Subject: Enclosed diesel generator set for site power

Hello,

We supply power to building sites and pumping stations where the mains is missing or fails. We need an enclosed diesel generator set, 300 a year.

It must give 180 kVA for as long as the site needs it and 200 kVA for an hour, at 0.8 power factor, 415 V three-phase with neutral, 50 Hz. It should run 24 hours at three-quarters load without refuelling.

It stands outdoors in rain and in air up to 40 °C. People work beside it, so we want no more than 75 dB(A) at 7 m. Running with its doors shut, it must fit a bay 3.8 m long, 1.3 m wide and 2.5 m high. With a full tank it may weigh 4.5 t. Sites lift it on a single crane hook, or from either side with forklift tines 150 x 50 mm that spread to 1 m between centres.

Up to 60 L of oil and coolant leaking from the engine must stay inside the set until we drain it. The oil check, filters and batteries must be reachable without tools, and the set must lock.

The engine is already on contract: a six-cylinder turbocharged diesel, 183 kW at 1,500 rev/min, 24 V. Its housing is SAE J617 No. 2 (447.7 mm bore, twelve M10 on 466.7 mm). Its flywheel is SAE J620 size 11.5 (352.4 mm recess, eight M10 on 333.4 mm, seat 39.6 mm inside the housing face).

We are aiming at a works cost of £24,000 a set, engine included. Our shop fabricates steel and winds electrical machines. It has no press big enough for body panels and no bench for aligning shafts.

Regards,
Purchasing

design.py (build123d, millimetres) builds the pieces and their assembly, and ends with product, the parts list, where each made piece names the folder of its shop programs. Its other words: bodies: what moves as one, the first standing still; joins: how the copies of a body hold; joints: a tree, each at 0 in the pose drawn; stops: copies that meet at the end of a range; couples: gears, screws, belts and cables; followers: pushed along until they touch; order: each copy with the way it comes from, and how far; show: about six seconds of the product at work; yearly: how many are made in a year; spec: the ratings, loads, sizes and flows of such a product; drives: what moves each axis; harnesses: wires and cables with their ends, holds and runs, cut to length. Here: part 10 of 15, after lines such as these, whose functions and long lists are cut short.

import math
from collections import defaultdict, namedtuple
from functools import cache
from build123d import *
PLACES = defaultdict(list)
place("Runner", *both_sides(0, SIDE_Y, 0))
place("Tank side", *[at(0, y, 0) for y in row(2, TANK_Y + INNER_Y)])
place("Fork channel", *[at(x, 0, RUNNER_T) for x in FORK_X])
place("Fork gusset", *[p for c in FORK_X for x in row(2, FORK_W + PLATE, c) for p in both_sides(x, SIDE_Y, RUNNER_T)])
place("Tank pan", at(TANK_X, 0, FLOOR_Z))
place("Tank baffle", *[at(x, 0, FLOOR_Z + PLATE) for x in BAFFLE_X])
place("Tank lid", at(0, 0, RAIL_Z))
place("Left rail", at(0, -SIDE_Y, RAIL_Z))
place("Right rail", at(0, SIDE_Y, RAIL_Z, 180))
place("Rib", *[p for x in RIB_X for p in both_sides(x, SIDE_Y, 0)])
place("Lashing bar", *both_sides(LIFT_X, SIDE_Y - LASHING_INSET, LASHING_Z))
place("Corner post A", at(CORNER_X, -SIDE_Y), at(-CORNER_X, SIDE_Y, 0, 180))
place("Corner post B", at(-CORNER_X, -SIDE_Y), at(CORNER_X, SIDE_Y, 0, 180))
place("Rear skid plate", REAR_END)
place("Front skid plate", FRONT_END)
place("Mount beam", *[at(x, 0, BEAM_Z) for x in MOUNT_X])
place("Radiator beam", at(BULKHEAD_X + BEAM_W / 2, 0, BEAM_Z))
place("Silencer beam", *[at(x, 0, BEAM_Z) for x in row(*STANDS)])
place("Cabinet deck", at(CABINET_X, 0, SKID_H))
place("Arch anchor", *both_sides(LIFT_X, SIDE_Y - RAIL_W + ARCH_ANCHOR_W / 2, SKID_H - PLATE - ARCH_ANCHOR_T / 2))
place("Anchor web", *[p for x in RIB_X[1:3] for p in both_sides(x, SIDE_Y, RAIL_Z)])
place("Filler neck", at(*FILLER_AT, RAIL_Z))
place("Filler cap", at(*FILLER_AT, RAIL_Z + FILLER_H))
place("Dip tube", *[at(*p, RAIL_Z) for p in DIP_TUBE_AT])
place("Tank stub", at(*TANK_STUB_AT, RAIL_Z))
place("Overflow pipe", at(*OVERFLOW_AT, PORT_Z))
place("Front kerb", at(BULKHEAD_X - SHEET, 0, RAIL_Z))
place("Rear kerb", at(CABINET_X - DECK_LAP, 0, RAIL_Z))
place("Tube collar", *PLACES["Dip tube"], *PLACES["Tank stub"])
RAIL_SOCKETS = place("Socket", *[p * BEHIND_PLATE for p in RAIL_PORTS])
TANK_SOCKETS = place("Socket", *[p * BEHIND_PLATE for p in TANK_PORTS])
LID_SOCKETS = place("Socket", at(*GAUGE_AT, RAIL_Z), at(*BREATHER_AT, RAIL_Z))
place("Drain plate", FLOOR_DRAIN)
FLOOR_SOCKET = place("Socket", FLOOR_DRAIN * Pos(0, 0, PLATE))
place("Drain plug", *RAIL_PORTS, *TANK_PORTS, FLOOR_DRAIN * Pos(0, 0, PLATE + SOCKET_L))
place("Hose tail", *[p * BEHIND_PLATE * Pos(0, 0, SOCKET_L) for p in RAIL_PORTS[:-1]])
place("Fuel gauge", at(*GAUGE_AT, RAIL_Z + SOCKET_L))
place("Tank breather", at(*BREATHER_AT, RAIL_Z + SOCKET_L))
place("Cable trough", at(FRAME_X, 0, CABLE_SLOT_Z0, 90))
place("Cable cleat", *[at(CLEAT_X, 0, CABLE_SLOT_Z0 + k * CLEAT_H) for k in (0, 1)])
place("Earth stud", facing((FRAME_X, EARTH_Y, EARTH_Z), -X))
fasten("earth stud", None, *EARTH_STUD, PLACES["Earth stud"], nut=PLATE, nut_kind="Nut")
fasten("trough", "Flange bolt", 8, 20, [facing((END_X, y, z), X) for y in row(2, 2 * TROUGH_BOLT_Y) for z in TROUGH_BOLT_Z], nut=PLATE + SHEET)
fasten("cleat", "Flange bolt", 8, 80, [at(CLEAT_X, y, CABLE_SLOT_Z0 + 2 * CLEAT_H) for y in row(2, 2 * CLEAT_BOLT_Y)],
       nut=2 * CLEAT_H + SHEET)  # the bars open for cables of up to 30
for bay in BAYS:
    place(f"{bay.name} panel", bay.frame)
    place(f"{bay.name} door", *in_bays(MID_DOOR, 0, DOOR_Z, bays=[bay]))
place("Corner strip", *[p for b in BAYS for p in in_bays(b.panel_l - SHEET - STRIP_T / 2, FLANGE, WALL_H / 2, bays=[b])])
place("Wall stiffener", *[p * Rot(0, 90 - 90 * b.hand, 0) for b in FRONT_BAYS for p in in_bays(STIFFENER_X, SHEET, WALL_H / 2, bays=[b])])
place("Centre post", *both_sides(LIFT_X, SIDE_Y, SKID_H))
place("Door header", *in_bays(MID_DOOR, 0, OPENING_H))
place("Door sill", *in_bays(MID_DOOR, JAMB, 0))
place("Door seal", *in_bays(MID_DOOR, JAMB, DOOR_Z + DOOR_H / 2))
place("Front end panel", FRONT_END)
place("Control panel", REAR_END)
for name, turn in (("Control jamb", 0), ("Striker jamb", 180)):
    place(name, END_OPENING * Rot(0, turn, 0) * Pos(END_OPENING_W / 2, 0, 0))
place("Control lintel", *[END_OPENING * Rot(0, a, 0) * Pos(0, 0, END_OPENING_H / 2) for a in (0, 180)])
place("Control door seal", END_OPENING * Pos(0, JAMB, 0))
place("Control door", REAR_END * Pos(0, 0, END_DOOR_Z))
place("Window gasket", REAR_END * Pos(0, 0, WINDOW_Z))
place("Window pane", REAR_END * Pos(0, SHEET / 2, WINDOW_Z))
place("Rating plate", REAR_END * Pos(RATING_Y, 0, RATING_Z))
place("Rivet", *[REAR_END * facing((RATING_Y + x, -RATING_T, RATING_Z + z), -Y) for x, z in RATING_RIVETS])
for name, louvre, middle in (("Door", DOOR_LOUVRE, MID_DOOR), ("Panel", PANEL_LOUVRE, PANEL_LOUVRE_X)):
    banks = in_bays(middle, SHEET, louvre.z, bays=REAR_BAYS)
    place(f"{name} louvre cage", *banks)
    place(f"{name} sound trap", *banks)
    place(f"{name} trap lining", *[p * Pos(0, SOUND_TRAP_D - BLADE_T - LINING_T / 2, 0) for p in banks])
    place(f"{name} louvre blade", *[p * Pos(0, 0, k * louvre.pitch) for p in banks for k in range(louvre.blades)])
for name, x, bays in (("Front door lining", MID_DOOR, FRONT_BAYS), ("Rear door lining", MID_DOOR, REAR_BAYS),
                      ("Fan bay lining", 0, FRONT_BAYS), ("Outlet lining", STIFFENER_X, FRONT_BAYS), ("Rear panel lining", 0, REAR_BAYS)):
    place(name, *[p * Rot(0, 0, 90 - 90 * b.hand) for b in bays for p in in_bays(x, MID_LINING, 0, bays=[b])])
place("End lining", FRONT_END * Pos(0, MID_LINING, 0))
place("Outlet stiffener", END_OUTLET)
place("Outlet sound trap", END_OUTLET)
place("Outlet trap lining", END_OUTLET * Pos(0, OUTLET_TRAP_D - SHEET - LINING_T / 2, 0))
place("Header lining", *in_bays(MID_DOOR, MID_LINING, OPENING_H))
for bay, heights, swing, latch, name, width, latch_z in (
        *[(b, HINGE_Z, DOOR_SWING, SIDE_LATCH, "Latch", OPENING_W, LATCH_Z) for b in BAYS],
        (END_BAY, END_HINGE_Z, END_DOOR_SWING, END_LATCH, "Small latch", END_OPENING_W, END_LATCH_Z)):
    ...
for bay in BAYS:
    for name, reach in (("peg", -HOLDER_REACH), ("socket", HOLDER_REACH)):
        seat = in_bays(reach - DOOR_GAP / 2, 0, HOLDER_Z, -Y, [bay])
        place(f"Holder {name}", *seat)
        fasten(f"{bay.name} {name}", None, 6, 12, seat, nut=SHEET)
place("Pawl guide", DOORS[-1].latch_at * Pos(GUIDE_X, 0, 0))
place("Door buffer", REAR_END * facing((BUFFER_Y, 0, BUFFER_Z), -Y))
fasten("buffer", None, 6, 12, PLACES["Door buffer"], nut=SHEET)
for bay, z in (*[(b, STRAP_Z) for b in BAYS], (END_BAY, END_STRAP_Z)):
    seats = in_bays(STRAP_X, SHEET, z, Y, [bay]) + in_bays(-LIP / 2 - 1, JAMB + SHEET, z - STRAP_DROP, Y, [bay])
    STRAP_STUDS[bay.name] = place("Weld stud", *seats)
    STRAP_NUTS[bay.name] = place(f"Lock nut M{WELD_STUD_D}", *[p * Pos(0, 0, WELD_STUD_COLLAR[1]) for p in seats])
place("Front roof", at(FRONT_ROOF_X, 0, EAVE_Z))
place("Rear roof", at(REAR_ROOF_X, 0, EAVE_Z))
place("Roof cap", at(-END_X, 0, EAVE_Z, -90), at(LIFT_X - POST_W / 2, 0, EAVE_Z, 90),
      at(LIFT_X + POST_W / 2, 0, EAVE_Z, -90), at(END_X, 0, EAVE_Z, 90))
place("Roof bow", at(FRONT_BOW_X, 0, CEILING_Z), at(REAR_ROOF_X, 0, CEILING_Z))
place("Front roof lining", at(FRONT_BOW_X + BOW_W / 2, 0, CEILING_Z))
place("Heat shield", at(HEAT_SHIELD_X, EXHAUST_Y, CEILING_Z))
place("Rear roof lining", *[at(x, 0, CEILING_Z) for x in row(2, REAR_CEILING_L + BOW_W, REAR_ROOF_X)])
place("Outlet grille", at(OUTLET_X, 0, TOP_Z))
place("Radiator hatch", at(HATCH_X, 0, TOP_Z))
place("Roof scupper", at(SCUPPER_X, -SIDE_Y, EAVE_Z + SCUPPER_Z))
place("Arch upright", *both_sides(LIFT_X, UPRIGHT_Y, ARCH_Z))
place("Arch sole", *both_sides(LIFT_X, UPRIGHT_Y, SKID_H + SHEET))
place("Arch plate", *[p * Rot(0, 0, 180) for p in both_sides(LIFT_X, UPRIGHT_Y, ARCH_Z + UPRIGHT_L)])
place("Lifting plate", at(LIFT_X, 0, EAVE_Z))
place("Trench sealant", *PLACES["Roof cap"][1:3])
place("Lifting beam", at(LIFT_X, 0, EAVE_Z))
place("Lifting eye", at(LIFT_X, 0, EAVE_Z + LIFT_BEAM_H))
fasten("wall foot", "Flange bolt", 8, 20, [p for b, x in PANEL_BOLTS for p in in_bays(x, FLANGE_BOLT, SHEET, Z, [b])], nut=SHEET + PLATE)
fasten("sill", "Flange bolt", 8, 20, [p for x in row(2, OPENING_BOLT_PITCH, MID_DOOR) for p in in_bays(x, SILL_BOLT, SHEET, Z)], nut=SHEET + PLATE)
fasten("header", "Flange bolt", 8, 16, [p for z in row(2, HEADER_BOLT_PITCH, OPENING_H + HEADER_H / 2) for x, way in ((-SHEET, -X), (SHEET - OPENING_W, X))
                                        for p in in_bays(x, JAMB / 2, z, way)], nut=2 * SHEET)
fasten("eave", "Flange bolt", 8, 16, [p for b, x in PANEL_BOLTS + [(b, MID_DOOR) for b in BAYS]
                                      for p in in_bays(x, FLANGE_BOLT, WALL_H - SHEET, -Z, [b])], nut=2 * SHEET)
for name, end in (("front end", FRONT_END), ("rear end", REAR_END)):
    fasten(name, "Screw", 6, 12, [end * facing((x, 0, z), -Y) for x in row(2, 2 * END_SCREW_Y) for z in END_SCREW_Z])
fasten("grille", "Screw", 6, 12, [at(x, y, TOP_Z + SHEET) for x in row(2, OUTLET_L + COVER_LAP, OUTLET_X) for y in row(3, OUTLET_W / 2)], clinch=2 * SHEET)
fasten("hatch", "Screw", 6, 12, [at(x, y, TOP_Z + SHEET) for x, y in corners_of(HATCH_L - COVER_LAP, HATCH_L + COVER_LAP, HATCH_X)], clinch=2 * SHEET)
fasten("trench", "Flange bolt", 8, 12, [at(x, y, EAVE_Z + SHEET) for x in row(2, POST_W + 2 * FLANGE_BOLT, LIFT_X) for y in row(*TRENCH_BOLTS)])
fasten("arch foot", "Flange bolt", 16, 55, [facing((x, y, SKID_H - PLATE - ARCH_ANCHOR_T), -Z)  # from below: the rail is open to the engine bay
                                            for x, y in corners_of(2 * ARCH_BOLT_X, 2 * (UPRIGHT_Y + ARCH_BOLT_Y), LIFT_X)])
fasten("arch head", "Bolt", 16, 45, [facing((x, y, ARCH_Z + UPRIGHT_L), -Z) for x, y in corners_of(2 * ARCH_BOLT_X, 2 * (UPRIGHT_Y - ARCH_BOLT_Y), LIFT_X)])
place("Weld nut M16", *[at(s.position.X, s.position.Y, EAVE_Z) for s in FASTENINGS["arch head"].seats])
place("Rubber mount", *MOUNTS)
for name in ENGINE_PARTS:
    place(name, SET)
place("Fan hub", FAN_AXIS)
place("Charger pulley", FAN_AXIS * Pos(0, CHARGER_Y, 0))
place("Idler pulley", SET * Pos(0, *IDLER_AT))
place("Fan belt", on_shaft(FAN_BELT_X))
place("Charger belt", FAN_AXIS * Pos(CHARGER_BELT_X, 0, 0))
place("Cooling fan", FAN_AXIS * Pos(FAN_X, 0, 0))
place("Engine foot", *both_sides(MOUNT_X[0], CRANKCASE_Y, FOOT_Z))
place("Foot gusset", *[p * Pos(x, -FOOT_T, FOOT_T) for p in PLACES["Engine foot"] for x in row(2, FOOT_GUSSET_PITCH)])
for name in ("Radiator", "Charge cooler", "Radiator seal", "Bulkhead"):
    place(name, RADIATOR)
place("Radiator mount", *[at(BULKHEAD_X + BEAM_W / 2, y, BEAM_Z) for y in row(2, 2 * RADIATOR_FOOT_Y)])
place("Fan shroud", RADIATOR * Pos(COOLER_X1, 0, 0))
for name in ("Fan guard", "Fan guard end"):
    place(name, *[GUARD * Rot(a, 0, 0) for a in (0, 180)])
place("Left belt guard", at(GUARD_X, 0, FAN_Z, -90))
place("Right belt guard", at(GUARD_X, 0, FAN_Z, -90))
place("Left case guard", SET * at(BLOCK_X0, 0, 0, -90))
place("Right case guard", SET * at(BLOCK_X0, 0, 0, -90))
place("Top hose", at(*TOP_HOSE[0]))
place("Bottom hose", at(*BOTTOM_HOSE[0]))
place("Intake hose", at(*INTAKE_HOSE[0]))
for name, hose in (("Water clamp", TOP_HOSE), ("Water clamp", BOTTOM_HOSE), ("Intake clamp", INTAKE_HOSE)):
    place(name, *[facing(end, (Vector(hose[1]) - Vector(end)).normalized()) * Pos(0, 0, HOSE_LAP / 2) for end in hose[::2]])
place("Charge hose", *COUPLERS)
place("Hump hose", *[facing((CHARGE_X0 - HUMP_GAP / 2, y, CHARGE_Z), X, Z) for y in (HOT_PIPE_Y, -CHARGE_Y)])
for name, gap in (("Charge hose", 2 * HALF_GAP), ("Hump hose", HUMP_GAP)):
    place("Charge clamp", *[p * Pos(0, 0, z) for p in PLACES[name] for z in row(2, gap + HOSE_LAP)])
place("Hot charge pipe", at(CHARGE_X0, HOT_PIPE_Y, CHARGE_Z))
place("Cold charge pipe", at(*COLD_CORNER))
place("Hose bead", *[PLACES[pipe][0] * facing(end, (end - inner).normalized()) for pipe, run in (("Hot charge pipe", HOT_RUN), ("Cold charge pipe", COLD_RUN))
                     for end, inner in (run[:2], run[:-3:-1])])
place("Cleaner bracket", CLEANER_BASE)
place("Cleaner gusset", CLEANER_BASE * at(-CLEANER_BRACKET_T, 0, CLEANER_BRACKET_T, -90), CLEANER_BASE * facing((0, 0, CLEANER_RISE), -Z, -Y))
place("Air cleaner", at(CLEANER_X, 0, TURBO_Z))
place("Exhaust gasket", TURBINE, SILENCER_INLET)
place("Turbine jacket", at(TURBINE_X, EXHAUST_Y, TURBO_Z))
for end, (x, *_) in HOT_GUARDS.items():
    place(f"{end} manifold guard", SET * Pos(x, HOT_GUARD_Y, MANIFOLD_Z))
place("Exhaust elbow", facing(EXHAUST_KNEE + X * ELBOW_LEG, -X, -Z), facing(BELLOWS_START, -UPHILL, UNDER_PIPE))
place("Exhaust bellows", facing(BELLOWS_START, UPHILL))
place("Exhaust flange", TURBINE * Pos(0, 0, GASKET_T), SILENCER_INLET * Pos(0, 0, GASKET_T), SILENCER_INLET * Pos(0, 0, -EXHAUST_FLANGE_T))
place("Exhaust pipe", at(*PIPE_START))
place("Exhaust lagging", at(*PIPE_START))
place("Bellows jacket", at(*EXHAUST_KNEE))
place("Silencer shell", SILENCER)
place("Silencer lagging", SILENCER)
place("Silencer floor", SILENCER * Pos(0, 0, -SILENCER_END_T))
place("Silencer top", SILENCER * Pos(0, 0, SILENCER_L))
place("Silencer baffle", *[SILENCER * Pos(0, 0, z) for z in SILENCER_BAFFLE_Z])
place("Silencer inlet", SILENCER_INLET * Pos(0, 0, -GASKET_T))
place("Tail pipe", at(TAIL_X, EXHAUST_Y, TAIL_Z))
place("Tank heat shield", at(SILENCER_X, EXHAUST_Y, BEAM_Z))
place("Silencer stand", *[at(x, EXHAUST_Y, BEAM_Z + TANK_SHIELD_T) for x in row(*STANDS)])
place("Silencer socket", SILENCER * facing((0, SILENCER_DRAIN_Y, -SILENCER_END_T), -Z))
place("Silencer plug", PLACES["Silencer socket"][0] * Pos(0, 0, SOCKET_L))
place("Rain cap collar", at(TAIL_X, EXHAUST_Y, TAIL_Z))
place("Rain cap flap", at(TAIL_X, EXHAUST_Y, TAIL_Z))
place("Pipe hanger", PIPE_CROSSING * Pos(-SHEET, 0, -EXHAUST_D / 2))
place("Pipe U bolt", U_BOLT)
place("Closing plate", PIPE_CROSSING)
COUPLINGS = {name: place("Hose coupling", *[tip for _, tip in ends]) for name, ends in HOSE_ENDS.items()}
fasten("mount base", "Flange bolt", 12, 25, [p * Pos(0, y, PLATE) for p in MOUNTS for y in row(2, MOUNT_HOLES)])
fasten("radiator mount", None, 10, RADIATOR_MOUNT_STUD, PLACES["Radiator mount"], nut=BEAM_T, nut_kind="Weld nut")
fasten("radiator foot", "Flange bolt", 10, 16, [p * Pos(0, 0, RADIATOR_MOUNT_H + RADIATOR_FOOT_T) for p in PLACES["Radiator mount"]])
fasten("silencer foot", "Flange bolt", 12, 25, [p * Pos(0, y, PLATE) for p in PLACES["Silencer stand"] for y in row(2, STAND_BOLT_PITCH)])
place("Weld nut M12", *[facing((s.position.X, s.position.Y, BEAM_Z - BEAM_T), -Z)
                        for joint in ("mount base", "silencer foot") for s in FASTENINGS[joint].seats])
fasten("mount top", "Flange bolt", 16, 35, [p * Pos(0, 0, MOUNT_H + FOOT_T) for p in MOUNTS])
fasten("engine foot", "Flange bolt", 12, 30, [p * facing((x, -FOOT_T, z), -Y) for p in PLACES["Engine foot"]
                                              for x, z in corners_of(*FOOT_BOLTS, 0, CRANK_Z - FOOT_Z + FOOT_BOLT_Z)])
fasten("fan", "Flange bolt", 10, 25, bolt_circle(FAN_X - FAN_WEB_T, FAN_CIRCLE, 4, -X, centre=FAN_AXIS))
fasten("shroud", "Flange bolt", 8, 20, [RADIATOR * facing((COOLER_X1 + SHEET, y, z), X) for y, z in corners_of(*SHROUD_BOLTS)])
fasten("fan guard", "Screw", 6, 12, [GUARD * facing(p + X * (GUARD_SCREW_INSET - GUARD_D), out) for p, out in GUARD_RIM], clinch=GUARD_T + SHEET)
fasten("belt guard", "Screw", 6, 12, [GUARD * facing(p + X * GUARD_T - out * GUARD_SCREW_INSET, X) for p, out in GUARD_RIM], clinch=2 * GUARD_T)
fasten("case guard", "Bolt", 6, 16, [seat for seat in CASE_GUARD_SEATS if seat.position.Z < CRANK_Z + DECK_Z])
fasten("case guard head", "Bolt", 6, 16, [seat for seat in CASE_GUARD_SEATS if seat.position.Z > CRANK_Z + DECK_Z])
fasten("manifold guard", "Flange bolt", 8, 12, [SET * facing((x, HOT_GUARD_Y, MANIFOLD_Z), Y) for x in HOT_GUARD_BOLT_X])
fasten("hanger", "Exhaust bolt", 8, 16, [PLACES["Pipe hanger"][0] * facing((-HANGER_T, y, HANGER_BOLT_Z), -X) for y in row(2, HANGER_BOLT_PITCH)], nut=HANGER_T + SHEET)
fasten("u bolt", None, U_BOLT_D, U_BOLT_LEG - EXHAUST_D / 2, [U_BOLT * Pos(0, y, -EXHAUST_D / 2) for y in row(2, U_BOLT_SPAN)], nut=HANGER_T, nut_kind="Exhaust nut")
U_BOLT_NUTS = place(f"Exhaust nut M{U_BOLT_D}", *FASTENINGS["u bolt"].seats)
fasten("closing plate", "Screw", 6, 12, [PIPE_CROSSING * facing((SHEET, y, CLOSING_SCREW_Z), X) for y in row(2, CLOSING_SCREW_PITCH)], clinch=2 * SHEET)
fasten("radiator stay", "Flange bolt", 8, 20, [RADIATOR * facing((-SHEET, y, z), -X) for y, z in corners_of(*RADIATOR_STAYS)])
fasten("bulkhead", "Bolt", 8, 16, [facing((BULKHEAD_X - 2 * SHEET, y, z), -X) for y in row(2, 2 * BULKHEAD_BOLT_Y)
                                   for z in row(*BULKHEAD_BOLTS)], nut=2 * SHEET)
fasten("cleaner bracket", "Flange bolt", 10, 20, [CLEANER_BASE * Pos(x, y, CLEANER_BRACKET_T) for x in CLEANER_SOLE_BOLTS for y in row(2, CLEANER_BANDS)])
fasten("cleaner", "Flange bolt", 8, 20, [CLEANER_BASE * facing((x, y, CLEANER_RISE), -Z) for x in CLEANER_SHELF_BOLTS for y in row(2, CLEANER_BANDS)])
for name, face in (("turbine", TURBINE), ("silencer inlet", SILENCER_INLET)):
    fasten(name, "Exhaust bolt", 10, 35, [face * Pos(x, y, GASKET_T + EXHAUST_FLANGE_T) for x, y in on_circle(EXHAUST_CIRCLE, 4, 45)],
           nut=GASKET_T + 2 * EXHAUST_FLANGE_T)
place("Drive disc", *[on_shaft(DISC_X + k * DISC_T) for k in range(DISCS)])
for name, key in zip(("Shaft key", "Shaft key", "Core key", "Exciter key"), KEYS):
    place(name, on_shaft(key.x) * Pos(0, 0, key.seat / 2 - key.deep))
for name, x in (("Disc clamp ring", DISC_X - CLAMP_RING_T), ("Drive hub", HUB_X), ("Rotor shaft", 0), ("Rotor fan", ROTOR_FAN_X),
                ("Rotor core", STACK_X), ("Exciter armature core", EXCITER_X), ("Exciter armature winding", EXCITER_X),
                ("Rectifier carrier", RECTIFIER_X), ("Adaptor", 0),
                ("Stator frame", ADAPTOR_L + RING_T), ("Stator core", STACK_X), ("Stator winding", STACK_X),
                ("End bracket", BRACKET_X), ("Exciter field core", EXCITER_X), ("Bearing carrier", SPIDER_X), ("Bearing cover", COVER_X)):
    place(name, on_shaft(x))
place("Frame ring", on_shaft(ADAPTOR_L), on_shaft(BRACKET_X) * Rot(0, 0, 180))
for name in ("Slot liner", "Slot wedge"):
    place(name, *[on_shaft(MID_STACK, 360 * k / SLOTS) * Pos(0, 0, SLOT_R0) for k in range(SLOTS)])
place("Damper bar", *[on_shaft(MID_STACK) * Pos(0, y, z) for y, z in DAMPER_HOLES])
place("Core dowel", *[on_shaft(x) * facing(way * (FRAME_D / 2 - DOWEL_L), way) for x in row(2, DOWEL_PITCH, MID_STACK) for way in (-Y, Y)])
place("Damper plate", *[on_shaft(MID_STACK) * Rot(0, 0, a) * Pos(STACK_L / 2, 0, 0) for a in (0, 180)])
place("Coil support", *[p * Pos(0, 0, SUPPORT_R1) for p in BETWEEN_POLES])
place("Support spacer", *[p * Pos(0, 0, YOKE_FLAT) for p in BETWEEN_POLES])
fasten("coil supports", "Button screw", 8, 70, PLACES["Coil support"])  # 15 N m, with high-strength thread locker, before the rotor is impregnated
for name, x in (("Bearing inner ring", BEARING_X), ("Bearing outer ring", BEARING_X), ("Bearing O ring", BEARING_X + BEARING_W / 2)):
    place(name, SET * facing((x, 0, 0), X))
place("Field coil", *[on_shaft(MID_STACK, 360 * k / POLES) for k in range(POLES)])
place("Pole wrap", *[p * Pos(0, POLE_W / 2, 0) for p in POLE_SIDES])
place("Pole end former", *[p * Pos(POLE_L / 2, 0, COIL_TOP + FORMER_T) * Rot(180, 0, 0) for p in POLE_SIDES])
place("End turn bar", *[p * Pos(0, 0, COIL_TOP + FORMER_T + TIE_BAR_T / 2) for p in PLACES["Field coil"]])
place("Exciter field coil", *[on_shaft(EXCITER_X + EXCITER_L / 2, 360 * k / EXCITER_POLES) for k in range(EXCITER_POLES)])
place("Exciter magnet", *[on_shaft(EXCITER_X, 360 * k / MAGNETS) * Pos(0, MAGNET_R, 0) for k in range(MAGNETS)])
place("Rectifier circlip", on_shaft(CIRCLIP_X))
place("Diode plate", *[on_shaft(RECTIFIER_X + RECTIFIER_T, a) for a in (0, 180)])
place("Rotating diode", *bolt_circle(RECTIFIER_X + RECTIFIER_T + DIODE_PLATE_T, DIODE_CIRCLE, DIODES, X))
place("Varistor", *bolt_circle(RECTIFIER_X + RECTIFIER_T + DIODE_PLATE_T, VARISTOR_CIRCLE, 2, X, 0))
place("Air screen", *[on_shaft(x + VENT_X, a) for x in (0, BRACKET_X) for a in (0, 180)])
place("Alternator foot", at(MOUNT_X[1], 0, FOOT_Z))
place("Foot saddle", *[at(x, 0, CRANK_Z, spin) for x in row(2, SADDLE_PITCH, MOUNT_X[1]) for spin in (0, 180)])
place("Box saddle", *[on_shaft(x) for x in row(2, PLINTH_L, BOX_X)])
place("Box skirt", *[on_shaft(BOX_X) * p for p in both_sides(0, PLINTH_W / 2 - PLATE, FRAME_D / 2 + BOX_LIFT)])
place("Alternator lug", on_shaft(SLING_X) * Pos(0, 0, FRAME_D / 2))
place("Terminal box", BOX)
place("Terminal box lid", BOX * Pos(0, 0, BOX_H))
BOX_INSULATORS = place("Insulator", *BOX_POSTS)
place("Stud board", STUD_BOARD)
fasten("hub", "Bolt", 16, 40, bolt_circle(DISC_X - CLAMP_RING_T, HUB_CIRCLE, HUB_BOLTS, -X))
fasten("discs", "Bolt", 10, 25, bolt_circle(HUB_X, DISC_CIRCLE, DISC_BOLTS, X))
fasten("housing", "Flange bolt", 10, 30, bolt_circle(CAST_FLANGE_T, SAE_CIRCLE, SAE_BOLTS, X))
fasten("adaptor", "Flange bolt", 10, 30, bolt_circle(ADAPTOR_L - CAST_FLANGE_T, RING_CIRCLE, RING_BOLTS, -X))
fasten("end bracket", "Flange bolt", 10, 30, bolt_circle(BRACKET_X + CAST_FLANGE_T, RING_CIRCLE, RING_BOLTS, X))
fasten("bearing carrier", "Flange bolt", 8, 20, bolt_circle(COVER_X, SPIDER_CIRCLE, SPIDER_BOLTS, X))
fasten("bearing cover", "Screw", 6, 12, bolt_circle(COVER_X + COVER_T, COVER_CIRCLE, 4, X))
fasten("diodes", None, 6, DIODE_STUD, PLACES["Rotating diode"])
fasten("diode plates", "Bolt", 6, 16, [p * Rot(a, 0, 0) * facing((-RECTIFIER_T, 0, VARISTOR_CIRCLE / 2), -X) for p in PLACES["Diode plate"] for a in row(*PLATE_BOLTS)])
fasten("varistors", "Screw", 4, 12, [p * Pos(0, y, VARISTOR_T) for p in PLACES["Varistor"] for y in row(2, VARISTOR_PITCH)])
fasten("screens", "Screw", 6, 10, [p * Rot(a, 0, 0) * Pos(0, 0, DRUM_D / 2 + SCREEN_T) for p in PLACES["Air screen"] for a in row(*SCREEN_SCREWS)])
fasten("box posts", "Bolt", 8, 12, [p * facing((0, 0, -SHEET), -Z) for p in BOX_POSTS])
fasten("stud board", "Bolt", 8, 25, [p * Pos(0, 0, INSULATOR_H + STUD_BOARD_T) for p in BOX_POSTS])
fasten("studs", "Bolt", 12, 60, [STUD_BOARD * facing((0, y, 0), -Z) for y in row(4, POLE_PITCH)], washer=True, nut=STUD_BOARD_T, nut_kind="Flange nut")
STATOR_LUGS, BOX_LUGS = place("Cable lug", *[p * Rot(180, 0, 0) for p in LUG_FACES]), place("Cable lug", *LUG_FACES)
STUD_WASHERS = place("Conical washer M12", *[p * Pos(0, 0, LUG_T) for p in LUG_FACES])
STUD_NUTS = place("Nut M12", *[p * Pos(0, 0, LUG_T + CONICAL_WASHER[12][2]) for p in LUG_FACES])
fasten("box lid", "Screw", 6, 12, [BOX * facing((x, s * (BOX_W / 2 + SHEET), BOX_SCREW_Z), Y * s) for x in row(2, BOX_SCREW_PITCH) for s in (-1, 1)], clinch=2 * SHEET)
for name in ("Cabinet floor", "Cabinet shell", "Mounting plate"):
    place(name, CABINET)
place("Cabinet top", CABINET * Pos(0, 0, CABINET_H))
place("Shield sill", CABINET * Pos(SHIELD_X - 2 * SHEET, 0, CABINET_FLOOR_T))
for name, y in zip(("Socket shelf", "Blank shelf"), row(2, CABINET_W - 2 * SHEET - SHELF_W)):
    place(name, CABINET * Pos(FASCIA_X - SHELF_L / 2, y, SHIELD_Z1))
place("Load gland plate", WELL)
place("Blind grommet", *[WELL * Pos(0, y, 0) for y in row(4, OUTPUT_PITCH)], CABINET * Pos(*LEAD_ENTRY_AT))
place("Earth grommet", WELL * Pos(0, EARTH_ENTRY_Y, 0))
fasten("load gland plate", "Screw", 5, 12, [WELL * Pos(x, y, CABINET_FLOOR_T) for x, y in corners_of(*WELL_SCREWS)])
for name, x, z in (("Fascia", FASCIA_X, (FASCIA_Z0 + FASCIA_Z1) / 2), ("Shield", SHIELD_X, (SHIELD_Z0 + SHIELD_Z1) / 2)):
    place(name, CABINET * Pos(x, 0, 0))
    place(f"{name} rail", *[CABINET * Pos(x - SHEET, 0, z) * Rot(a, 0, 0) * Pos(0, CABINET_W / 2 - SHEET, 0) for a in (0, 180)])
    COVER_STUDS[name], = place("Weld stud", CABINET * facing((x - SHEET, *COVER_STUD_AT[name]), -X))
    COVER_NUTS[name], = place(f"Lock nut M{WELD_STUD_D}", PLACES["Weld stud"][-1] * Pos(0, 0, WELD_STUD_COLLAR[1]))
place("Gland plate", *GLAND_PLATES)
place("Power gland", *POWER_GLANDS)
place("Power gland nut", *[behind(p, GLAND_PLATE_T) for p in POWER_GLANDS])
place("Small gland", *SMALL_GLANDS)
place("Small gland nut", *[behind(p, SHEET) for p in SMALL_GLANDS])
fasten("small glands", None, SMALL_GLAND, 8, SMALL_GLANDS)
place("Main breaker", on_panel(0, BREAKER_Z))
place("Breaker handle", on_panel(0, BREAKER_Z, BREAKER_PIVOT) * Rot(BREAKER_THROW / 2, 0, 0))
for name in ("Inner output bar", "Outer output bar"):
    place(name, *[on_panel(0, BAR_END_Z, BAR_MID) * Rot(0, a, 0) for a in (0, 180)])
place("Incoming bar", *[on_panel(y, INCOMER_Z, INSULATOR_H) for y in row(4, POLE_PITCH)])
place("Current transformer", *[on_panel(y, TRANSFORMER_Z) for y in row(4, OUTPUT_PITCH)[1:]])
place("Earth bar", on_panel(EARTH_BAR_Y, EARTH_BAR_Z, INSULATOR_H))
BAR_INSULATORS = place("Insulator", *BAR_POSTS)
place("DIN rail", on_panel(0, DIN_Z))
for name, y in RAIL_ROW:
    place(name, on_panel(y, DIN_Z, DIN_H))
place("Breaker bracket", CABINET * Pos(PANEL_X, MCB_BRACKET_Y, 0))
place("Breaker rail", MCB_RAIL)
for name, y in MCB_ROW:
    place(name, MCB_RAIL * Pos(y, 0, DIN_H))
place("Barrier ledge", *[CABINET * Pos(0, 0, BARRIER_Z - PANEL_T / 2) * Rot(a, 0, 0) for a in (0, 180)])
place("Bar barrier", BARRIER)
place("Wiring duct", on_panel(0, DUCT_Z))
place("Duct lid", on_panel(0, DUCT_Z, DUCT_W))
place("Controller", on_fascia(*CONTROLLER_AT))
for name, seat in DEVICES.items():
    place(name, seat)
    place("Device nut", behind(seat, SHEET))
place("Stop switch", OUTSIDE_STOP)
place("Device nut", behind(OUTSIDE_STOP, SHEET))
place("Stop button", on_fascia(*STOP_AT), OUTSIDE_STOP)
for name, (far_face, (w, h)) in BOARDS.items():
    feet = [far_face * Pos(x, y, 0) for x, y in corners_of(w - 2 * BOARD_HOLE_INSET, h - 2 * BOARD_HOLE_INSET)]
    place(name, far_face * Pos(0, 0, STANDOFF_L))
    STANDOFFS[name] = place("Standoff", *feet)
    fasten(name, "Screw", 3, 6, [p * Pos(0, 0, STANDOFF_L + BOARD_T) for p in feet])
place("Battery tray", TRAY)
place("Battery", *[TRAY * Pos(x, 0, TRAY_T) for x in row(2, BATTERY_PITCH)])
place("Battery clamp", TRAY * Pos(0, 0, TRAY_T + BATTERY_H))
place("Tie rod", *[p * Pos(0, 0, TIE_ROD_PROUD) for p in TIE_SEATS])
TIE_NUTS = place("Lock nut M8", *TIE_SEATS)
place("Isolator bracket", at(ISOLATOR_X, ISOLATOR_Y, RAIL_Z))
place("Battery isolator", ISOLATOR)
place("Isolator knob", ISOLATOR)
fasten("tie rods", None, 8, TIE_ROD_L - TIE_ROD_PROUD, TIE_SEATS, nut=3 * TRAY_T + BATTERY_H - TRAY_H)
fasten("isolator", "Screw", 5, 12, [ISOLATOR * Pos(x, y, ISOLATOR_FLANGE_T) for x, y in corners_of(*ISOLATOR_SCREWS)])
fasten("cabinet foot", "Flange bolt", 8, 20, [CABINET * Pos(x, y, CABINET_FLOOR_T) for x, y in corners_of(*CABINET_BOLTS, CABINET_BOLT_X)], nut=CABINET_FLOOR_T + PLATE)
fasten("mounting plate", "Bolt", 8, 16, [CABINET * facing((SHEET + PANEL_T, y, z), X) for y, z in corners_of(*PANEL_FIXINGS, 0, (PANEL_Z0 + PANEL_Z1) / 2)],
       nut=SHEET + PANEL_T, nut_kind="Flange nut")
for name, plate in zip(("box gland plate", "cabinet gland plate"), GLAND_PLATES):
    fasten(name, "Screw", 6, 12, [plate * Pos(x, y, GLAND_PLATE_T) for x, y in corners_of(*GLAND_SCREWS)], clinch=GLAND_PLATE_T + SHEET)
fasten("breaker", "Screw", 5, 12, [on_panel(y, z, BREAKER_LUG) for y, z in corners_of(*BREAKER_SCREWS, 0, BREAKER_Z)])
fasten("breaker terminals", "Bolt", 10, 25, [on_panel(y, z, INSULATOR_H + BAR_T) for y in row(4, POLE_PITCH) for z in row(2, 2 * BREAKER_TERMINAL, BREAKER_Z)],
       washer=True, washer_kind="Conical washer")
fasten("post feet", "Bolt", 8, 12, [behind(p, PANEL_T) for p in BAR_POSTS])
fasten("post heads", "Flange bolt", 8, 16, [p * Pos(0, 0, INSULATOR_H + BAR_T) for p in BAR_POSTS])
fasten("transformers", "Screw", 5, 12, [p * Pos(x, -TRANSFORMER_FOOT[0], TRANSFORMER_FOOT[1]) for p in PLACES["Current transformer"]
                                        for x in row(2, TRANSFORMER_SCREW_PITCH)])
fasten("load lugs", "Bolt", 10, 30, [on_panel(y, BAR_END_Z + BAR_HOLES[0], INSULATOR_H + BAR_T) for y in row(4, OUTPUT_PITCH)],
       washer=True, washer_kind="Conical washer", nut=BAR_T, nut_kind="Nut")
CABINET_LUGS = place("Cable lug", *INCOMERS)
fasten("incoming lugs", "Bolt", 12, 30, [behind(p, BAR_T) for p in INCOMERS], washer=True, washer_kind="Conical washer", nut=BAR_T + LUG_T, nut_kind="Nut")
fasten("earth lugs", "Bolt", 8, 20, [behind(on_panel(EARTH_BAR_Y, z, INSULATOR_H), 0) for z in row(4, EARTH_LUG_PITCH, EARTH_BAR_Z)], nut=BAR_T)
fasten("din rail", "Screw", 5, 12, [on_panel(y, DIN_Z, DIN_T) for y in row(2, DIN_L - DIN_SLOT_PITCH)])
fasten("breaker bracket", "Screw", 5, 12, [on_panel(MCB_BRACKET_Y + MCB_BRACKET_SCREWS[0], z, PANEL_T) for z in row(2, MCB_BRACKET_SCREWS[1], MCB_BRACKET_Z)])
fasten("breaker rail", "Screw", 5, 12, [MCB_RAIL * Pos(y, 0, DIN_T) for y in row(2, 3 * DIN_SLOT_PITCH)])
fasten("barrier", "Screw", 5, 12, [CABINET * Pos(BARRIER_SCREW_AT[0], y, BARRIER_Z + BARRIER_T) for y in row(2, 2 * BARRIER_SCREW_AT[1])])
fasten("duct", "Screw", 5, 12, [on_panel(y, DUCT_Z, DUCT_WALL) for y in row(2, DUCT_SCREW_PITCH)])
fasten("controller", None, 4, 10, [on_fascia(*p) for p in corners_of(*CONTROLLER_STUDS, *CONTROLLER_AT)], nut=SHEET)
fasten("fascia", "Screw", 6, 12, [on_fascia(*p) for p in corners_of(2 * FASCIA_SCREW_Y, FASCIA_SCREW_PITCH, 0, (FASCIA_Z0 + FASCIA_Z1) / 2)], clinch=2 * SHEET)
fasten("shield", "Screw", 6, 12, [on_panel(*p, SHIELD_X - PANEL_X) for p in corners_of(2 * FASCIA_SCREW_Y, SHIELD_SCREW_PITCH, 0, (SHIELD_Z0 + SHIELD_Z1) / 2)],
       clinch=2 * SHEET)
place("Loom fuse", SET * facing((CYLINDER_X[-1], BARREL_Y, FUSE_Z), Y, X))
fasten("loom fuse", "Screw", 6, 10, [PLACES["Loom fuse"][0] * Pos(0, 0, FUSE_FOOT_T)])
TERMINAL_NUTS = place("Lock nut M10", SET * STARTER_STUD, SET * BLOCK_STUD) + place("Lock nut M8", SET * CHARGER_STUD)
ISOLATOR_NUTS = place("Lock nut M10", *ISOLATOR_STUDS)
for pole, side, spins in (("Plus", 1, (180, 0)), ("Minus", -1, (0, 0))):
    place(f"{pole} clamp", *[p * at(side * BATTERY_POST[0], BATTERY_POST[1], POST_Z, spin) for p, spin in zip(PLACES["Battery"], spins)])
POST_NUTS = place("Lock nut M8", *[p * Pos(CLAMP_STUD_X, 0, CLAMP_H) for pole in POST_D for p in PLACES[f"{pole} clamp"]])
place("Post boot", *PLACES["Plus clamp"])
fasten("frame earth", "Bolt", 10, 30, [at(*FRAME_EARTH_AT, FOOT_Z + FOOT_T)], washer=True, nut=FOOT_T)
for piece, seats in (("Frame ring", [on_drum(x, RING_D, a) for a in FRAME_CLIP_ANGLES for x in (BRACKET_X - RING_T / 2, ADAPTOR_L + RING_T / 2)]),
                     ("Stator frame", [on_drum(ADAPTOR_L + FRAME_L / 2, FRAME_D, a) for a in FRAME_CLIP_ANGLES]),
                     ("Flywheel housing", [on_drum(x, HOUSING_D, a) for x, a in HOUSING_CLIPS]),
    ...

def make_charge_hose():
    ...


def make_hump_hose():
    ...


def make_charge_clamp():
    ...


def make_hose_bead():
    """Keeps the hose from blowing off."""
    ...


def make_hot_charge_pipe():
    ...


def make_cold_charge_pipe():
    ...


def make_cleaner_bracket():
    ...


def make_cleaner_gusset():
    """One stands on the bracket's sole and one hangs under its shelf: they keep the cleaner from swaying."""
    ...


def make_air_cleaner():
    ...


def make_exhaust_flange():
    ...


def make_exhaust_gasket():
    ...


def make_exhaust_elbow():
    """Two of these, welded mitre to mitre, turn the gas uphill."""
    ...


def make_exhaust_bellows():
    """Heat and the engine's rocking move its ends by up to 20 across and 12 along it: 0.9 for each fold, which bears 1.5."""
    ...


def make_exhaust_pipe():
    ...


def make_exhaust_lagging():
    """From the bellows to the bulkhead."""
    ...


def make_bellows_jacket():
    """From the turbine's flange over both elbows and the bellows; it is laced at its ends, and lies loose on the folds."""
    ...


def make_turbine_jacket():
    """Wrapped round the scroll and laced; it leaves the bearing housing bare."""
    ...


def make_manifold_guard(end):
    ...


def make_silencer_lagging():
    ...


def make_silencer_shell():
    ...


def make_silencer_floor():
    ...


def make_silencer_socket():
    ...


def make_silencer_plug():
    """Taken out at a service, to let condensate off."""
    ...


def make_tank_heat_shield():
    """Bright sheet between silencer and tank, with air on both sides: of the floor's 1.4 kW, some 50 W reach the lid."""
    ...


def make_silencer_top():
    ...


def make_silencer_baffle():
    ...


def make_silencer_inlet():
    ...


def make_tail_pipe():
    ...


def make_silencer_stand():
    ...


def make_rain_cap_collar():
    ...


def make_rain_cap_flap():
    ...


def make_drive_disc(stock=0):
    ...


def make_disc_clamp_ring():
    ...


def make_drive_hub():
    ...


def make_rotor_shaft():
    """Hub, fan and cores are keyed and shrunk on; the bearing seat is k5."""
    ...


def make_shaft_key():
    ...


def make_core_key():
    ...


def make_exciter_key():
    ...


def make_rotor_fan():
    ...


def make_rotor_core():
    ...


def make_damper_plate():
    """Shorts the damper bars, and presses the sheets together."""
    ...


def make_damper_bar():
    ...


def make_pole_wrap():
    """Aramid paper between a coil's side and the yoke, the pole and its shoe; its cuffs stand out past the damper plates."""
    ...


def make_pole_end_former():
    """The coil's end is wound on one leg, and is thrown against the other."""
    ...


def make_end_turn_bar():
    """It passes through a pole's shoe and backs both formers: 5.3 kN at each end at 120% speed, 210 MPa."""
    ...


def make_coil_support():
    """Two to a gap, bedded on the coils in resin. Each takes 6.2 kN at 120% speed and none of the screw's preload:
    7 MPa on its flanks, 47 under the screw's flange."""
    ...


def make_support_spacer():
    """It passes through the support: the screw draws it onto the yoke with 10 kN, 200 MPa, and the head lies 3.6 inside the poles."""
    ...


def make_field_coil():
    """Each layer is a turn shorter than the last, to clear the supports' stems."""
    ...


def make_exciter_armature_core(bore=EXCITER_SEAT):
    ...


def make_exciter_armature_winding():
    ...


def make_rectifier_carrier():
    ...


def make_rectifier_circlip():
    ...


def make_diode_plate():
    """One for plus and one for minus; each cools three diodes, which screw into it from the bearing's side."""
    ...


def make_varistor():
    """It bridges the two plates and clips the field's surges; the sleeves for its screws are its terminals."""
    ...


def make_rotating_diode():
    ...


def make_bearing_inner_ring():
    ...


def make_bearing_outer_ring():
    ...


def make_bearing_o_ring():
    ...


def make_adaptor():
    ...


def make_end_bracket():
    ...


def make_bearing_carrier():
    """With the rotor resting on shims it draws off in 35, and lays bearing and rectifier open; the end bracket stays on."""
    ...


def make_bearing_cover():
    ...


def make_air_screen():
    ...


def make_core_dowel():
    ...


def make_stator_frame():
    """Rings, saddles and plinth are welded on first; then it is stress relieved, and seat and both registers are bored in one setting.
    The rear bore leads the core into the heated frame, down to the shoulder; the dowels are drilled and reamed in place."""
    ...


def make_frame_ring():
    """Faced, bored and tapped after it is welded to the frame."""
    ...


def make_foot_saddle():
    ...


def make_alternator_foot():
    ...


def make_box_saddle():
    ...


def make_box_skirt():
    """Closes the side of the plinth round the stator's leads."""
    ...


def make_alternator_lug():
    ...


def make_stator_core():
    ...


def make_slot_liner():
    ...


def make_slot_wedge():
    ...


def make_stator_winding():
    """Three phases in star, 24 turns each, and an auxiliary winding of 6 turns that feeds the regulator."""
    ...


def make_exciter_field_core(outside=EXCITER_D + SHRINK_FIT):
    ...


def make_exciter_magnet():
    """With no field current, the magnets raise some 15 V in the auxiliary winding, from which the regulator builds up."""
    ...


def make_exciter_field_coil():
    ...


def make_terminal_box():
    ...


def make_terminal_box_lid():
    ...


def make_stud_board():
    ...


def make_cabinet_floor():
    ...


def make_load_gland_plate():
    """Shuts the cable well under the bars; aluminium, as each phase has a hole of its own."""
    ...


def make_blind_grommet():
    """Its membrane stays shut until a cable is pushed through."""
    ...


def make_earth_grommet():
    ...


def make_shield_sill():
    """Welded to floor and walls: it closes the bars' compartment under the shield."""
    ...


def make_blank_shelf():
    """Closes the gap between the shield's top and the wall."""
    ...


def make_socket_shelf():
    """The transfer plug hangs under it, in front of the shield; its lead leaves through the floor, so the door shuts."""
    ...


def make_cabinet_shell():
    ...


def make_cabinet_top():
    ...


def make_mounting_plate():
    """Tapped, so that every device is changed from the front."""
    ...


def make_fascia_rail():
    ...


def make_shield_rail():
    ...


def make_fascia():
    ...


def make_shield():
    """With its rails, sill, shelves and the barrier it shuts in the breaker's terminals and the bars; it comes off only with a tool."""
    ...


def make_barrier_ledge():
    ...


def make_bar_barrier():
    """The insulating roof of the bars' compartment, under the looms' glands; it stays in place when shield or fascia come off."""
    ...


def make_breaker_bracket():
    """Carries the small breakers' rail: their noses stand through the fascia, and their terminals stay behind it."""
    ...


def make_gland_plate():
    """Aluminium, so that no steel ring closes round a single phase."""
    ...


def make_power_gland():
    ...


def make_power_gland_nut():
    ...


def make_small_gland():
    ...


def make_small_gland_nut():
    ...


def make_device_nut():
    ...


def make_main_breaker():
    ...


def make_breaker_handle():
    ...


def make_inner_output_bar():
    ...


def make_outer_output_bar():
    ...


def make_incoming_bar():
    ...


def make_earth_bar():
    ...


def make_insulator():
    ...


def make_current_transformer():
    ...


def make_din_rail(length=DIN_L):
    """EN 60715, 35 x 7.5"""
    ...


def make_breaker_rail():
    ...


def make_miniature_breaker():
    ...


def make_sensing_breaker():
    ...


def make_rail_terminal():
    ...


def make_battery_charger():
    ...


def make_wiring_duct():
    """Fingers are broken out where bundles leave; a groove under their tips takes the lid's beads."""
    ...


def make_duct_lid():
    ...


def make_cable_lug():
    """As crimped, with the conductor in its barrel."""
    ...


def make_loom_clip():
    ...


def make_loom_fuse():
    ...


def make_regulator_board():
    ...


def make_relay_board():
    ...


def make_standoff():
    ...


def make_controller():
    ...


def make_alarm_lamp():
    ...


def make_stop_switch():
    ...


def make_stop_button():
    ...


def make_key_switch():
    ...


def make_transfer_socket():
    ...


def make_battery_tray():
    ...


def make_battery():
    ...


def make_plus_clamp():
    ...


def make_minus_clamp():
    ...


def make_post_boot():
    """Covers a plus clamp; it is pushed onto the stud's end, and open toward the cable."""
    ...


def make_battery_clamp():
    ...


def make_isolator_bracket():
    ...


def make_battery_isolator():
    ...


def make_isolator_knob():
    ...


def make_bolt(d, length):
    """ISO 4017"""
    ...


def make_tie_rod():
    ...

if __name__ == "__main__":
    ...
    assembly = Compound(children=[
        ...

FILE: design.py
        *(PLACES["Charge hose"] * make_charge_hose()),  # Charge hose
        *(PLACES["Hump hose"] * make_hump_hose()),  # Hump hose
        *(PLACES["Charge clamp"] * make_charge_clamp()),  # Charge clamp
        PLACES["Hot charge pipe"][0] * make_hot_charge_pipe(),  # Hot charge pipe-1
        PLACES["Cold charge pipe"][0] * make_cold_charge_pipe(),  # Cold charge pipe-1
        *(PLACES["Hose bead"] * make_hose_bead()),  # Hose bead
        PLACES["Cleaner bracket"][0] * make_cleaner_bracket(),  # Cleaner bracket-1
        *(PLACES["Cleaner gusset"] * make_cleaner_gusset()),  # Cleaner gusset
        PLACES["Air cleaner"][0] * make_air_cleaner(),  # Air cleaner-1
        *(PLACES["Exhaust gasket"] * make_exhaust_gasket()),  # Exhaust gasket
        PLACES["Exhaust bellows"][0] * make_exhaust_bellows(),  # Exhaust bellows-1
        *(PLACES["Exhaust flange"] * make_exhaust_flange()),  # Exhaust flange
        PLACES["Exhaust pipe"][0] * make_exhaust_pipe(),  # Exhaust pipe-1
        PLACES["Exhaust lagging"][0] * make_exhaust_lagging(),  # Exhaust lagging-1
        PLACES["Bellows jacket"][0] * make_bellows_jacket(),  # Bellows jacket-1
        PLACES["Turbine jacket"][0] * make_turbine_jacket(),  # Turbine jacket-1
        PLACES["Front manifold guard"][0] * make_manifold_guard("Front"),  # Front manifold guard-1
        PLACES["Rear manifold guard"][0] * make_manifold_guard("Rear"),  # Rear manifold guard-1
        *(PLACES["Exhaust elbow"] * make_exhaust_elbow()),  # Exhaust elbow
        PLACES["Silencer shell"][0] * make_silencer_shell(),  # Silencer shell-1
        PLACES["Silencer lagging"][0] * make_silencer_lagging(),  # Silencer lagging-1
        PLACES["Silencer floor"][0] * make_silencer_floor(),  # Silencer floor-1
        PLACES["Silencer top"][0] * make_silencer_top(),  # Silencer top-1
        *(PLACES["Silencer baffle"] * make_silencer_baffle()),  # Silencer baffle
        PLACES["Silencer inlet"][0] * make_silencer_inlet(),  # Silencer inlet-1
        PLACES["Tail pipe"][0] * make_tail_pipe(),  # Tail pipe-1
        PLACES["Tank heat shield"][0] * make_tank_heat_shield(),  # Tank heat shield-1
        *(PLACES["Silencer stand"] * make_silencer_stand()),  # Silencer stand
        PLACES["Silencer socket"][0] * make_silencer_socket(),  # Silencer socket-1
        PLACES["Silencer plug"][0] * make_silencer_plug(),  # Silencer plug-1
        PLACES["Rain cap collar"][0] * make_rain_cap_collar(),  # Rain cap collar-1
        PLACES["Rain cap flap"][0] * make_rain_cap_flap(),  # Rain cap flap-1
        *(PLACES["Drive disc"] * make_drive_disc()),  # Drive disc
        *(PLACES["Shaft key"] * make_shaft_key()),  # Shaft key
        PLACES["Core key"][0] * make_core_key(),  # Core key-1
        PLACES["Exciter key"][0] * make_exciter_key(),  # Exciter key-1
        PLACES["Disc clamp ring"][0] * make_disc_clamp_ring(),  # Disc clamp ring-1
        PLACES["Drive hub"][0] * make_drive_hub(),  # Drive hub-1
        PLACES["Rotor shaft"][0] * make_rotor_shaft(),  # Rotor shaft-1
        PLACES["Rotor fan"][0] * make_rotor_fan(),  # Rotor fan-1
        PLACES["Rotor core"][0] * make_rotor_core(),  # Rotor core-1
        *(PLACES["Damper plate"] * make_damper_plate()),  # Damper plate
        *(PLACES["Damper bar"] * make_damper_bar()),  # Damper bar
        *(PLACES["Coil support"] * make_coil_support()),  # Coil support
        *(PLACES["Support spacer"] * make_support_spacer()),  # Support spacer
        PLACES["Exciter armature core"][0] * make_exciter_armature_core(),  # Exciter armature core-1
        PLACES["Exciter armature winding"][0] * make_exciter_armature_winding(),  # Exciter armature winding-1
        PLACES["Rectifier carrier"][0] * make_rectifier_carrier(),  # Rectifier carrier-1
        PLACES["Rectifier circlip"][0] * make_rectifier_circlip(),  # Rectifier circlip-1
        PLACES["Adaptor"][0] * make_adaptor(),  # Adaptor-1
        PLACES["Stator frame"][0] * make_stator_frame(),  # Stator frame-1
        PLACES["Stator core"][0] * make_stator_core(),  # Stator core-1
        *(PLACES["Core dowel"] * make_core_dowel()),  # Core dowel
        PLACES["Stator winding"][0] * make_stator_winding(),  # Stator winding-1
        *(PLACES["Slot liner"] * make_slot_liner()),  # Slot liner
        *(PLACES["Slot wedge"] * make_slot_wedge()),  # Slot wedge
        PLACES["End bracket"][0] * make_end_bracket(),  # End bracket-1
        PLACES["Exciter field core"][0] * make_exciter_field_core(),  # Exciter field core-1
        PLACES["Bearing carrier"][0] * make_bearing_carrier(),  # Bearing carrier-1
        *(PLACES["Exciter magnet"] * make_exciter_magnet()),  # Exciter magnet
        PLACES["Bearing cover"][0] * make_bearing_cover(),  # Bearing cover-1
        *(PLACES["Frame ring"] * make_frame_ring()),  # Frame ring
        PLACES["Bearing inner ring"][0] * make_bearing_inner_ring(),  # Bearing inner ring-1
        PLACES["Bearing outer ring"][0] * make_bearing_outer_ring(),  # Bearing outer ring-1
        PLACES["Bearing O ring"][0] * make_bearing_o_ring(),  # Bearing O ring-1
        *(PLACES["Field coil"] * make_field_coil()),  # Field coil
        *(PLACES["Pole wrap"] * make_pole_wrap()),  # Pole wrap
        *(PLACES["Pole end former"] * make_pole_end_former()),  # Pole end former
        *(PLACES["End turn bar"] * make_end_turn_bar()),  # End turn bar
        *(PLACES["Exciter field coil"] * make_exciter_field_coil()),  # Exciter field coil
        *(PLACES["Diode plate"] * make_diode_plate()),  # Diode plate
        *(PLACES["Rotating diode"] * make_rotating_diode()),  # Rotating diode
        *(PLACES["Varistor"] * make_varistor()),  # Varistor
        *(PLACES["Air screen"] * make_air_screen()),  # Air screen
        PLACES["Alternator foot"][0] * make_alternator_foot(),  # Alternator foot-1
        *(PLACES["Foot saddle"] * make_foot_saddle()),  # Foot saddle
        *(PLACES["Box saddle"] * make_box_saddle()),  # Box saddle
        *(PLACES["Box skirt"] * make_box_skirt()),  # Box skirt
        PLACES["Alternator lug"][0] * make_alternator_lug(),  # Alternator lug-1
        PLACES["Terminal box"][0] * make_terminal_box(),  # Terminal box-1
        PLACES["Terminal box lid"][0] * make_terminal_box_lid(),  # Terminal box lid-1
        *(PLACES["Insulator"] * make_insulator()),  # Insulator
        PLACES["Stud board"][0] * make_stud_board(),  # Stud board-1
        PLACES["Cabinet floor"][0] * make_cabinet_floor(),  # Cabinet floor-1
        PLACES["Cabinet shell"][0] * make_cabinet_shell(),  # Cabinet shell-1
        PLACES["Mounting plate"][0] * make_mounting_plate(),  # Mounting plate-1
        PLACES["Cabinet top"][0] * make_cabinet_top(),  # Cabinet top-1
        PLACES["Shield sill"][0] * make_shield_sill(),  # Shield sill-1
        PLACES["Socket shelf"][0] * make_socket_shelf(),  # Socket shelf-1
        PLACES["Blank shelf"][0] * make_blank_shelf(),  # Blank shelf-1
        PLACES["Load gland plate"][0] * make_load_gland_plate(),  # Load gland plate-1
        *(PLACES["Blind grommet"] * make_blind_grommet()),  # Blind grommet
        PLACES["Earth grommet"][0] * make_earth_grommet(),  # Earth grommet-1
        PLACES["Fascia"][0] * make_fascia(),  # Fascia-1
        *(PLACES["Fascia rail"] * make_fascia_rail()),  # Fascia rail
        PLACES["Shield"][0] * make_shield(),  # Shield-1
        *(PLACES["Shield rail"] * make_shield_rail()),  # Shield rail
        *(PLACES["Gland plate"] * make_gland_plate()),  # Gland plate
        *(PLACES["Power gland"] * make_power_gland()),  # Power gland
        *(PLACES["Power gland nut"] * make_power_gland_nut()),  # Power gland nut
        *(PLACES["Small gland"] * make_small_gland()),  # Small gland
        *(PLACES["Small gland nut"] * make_small_gland_nut()),  # Small gland nut
        PLACES["Main breaker"][0] * make_main_breaker(),  # Main breaker-1
        PLACES["Breaker handle"][0] * make_breaker_handle(),  # Breaker handle-1
        *(PLACES["Inner output bar"] * make_inner_output_bar()),  # Inner output bar
        *(PLACES["Outer output bar"] * make_outer_output_bar()),  # Outer output bar
        *(PLACES["Incoming bar"] * make_incoming_bar()),  # Incoming bar
        *(PLACES["Current transformer"] * make_current_transformer()),  # Current transformer
        PLACES["Earth bar"][0] * make_earth_bar(),  # Earth bar-1
        PLACES["DIN rail"][0] * make_din_rail(),  # DIN rail-1
        PLACES["Breaker bracket"][0] * make_breaker_bracket(),  # Breaker bracket-1
        PLACES["Breaker rail"][0] * make_breaker_rail(),  # Breaker rail-1
        *(PLACES["Barrier ledge"] * make_barrier_ledge()),  # Barrier ledge
        PLACES["Bar barrier"][0] * make_bar_barrier(),  # Bar barrier-1
        *(PLACES["Miniature breaker"] * make_miniature_breaker()),  # Miniature breaker
        *(PLACES["Rail terminal"] * make_rail_terminal()),  # Rail terminal
        PLACES["Battery charger"][0] * make_battery_charger(),  # Battery charger-1
        PLACES["Wiring duct"][0] * make_wiring_duct(),  # Wiring duct-1
        PLACES["Duct lid"][0] * make_duct_lid(),  # Duct lid-1
        PLACES["Sensing breaker"][0] * make_sensing_breaker(),  # Sensing breaker-1
        *(PLACES["Cable lug"] * make_cable_lug()),  # Cable lug
        *(PLACES["Loom clip"] * make_loom_clip()),  # Loom clip
        PLACES["Loom fuse"][0] * make_loom_fuse(),  # Loom fuse-1
        *(PLACES["Plus clamp"] * make_plus_clamp()),  # Plus clamp
        *(PLACES["Minus clamp"] * make_minus_clamp()),  # Minus clamp
        *(PLACES["Post boot"] * make_post_boot()),  # Post boot
        PLACES["Controller"][0] * make_controller(),  # Controller-1
        PLACES["Alarm lamp"][0] * make_alarm_lamp(),  # Alarm lamp-1
        *(PLACES["Device nut"] * make_device_nut()),  # Device nut
        *(PLACES["Stop switch"] * make_stop_switch()),  # Stop switch
        PLACES["Key switch"][0] * make_key_switch(),  # Key switch-1
        PLACES["Transfer socket"][0] * make_transfer_socket(),  # Transfer socket-1
        *(PLACES["Stop button"] * make_stop_button()),  # Stop button
        PLACES["Regulator board"][0] * make_regulator_board(),  # Regulator board-1
        *(PLACES["Standoff"] * make_standoff()),  # Standoff
        PLACES["Relay board"][0] * make_relay_board(),  # Relay board-1
        PLACES["Battery tray"][0] * make_battery_tray(),  # Battery tray-1
        *(PLACES["Battery"] * make_battery()),  # Battery
        PLACES["Battery clamp"][0] * make_battery_clamp(),  # Battery clamp-1
        *(PLACES["Tie rod"] * make_tie_rod()),  # Tie rod
        PLACES["Isolator bracket"][0] * make_isolator_bracket(),  # Isolator bracket-1
        PLACES["Battery isolator"][0] * make_battery_isolator(),  # Battery isolator-1
        PLACES["Isolator knob"][0] * make_isolator_knob(),  # Isolator knob-1
        *(PLACES["Bolt M5x6"] * make_bolt(5, 6)),  # Bolt M5x6
        *(PLACES["Bolt M8x12"] * make_bolt(8, 12)),  # Bolt M8x12
        *(PLACES["Bolt M8x16"] * make_bolt(8, 16)),  # Bolt M8x16
        *(PLACES["Bolt M8x20"] * make_bolt(8, 20)),  # Bolt M8x20
        *(PLACES["Bolt M8x25"] * make_bolt(8, 25)),  # Bolt M8x25
        *(PLACES["Bolt M10x25"] * make_bolt(10, 25)),  # Bolt M10x25
        *(PLACES["Bolt M10x30"] * make_bolt(10, 30)),  # Bolt M10x30
        *(PLACES["Bolt M12x30"] * make_bolt(12, 30)),  # Bolt M12x30
        *(PLACES["Bolt M12x60"] * make_bolt(12, 60)),  # Bolt M12x60
        *(PLACES["Bolt M16x40"] * make_bolt(16, 40)),  # Bolt M16x40
        *(PLACES["Bolt M16x45"] * make_bolt(16, 45)),  # Bolt M16x45
        *(PLACES["Bolt M6x16"] * make_bolt(6, 16)),  # Bolt M6x16
        *(PLACES["Exhaust bolt M8x16"] * make_bolt(8, 16)),  # Exhaust bolt M8x16
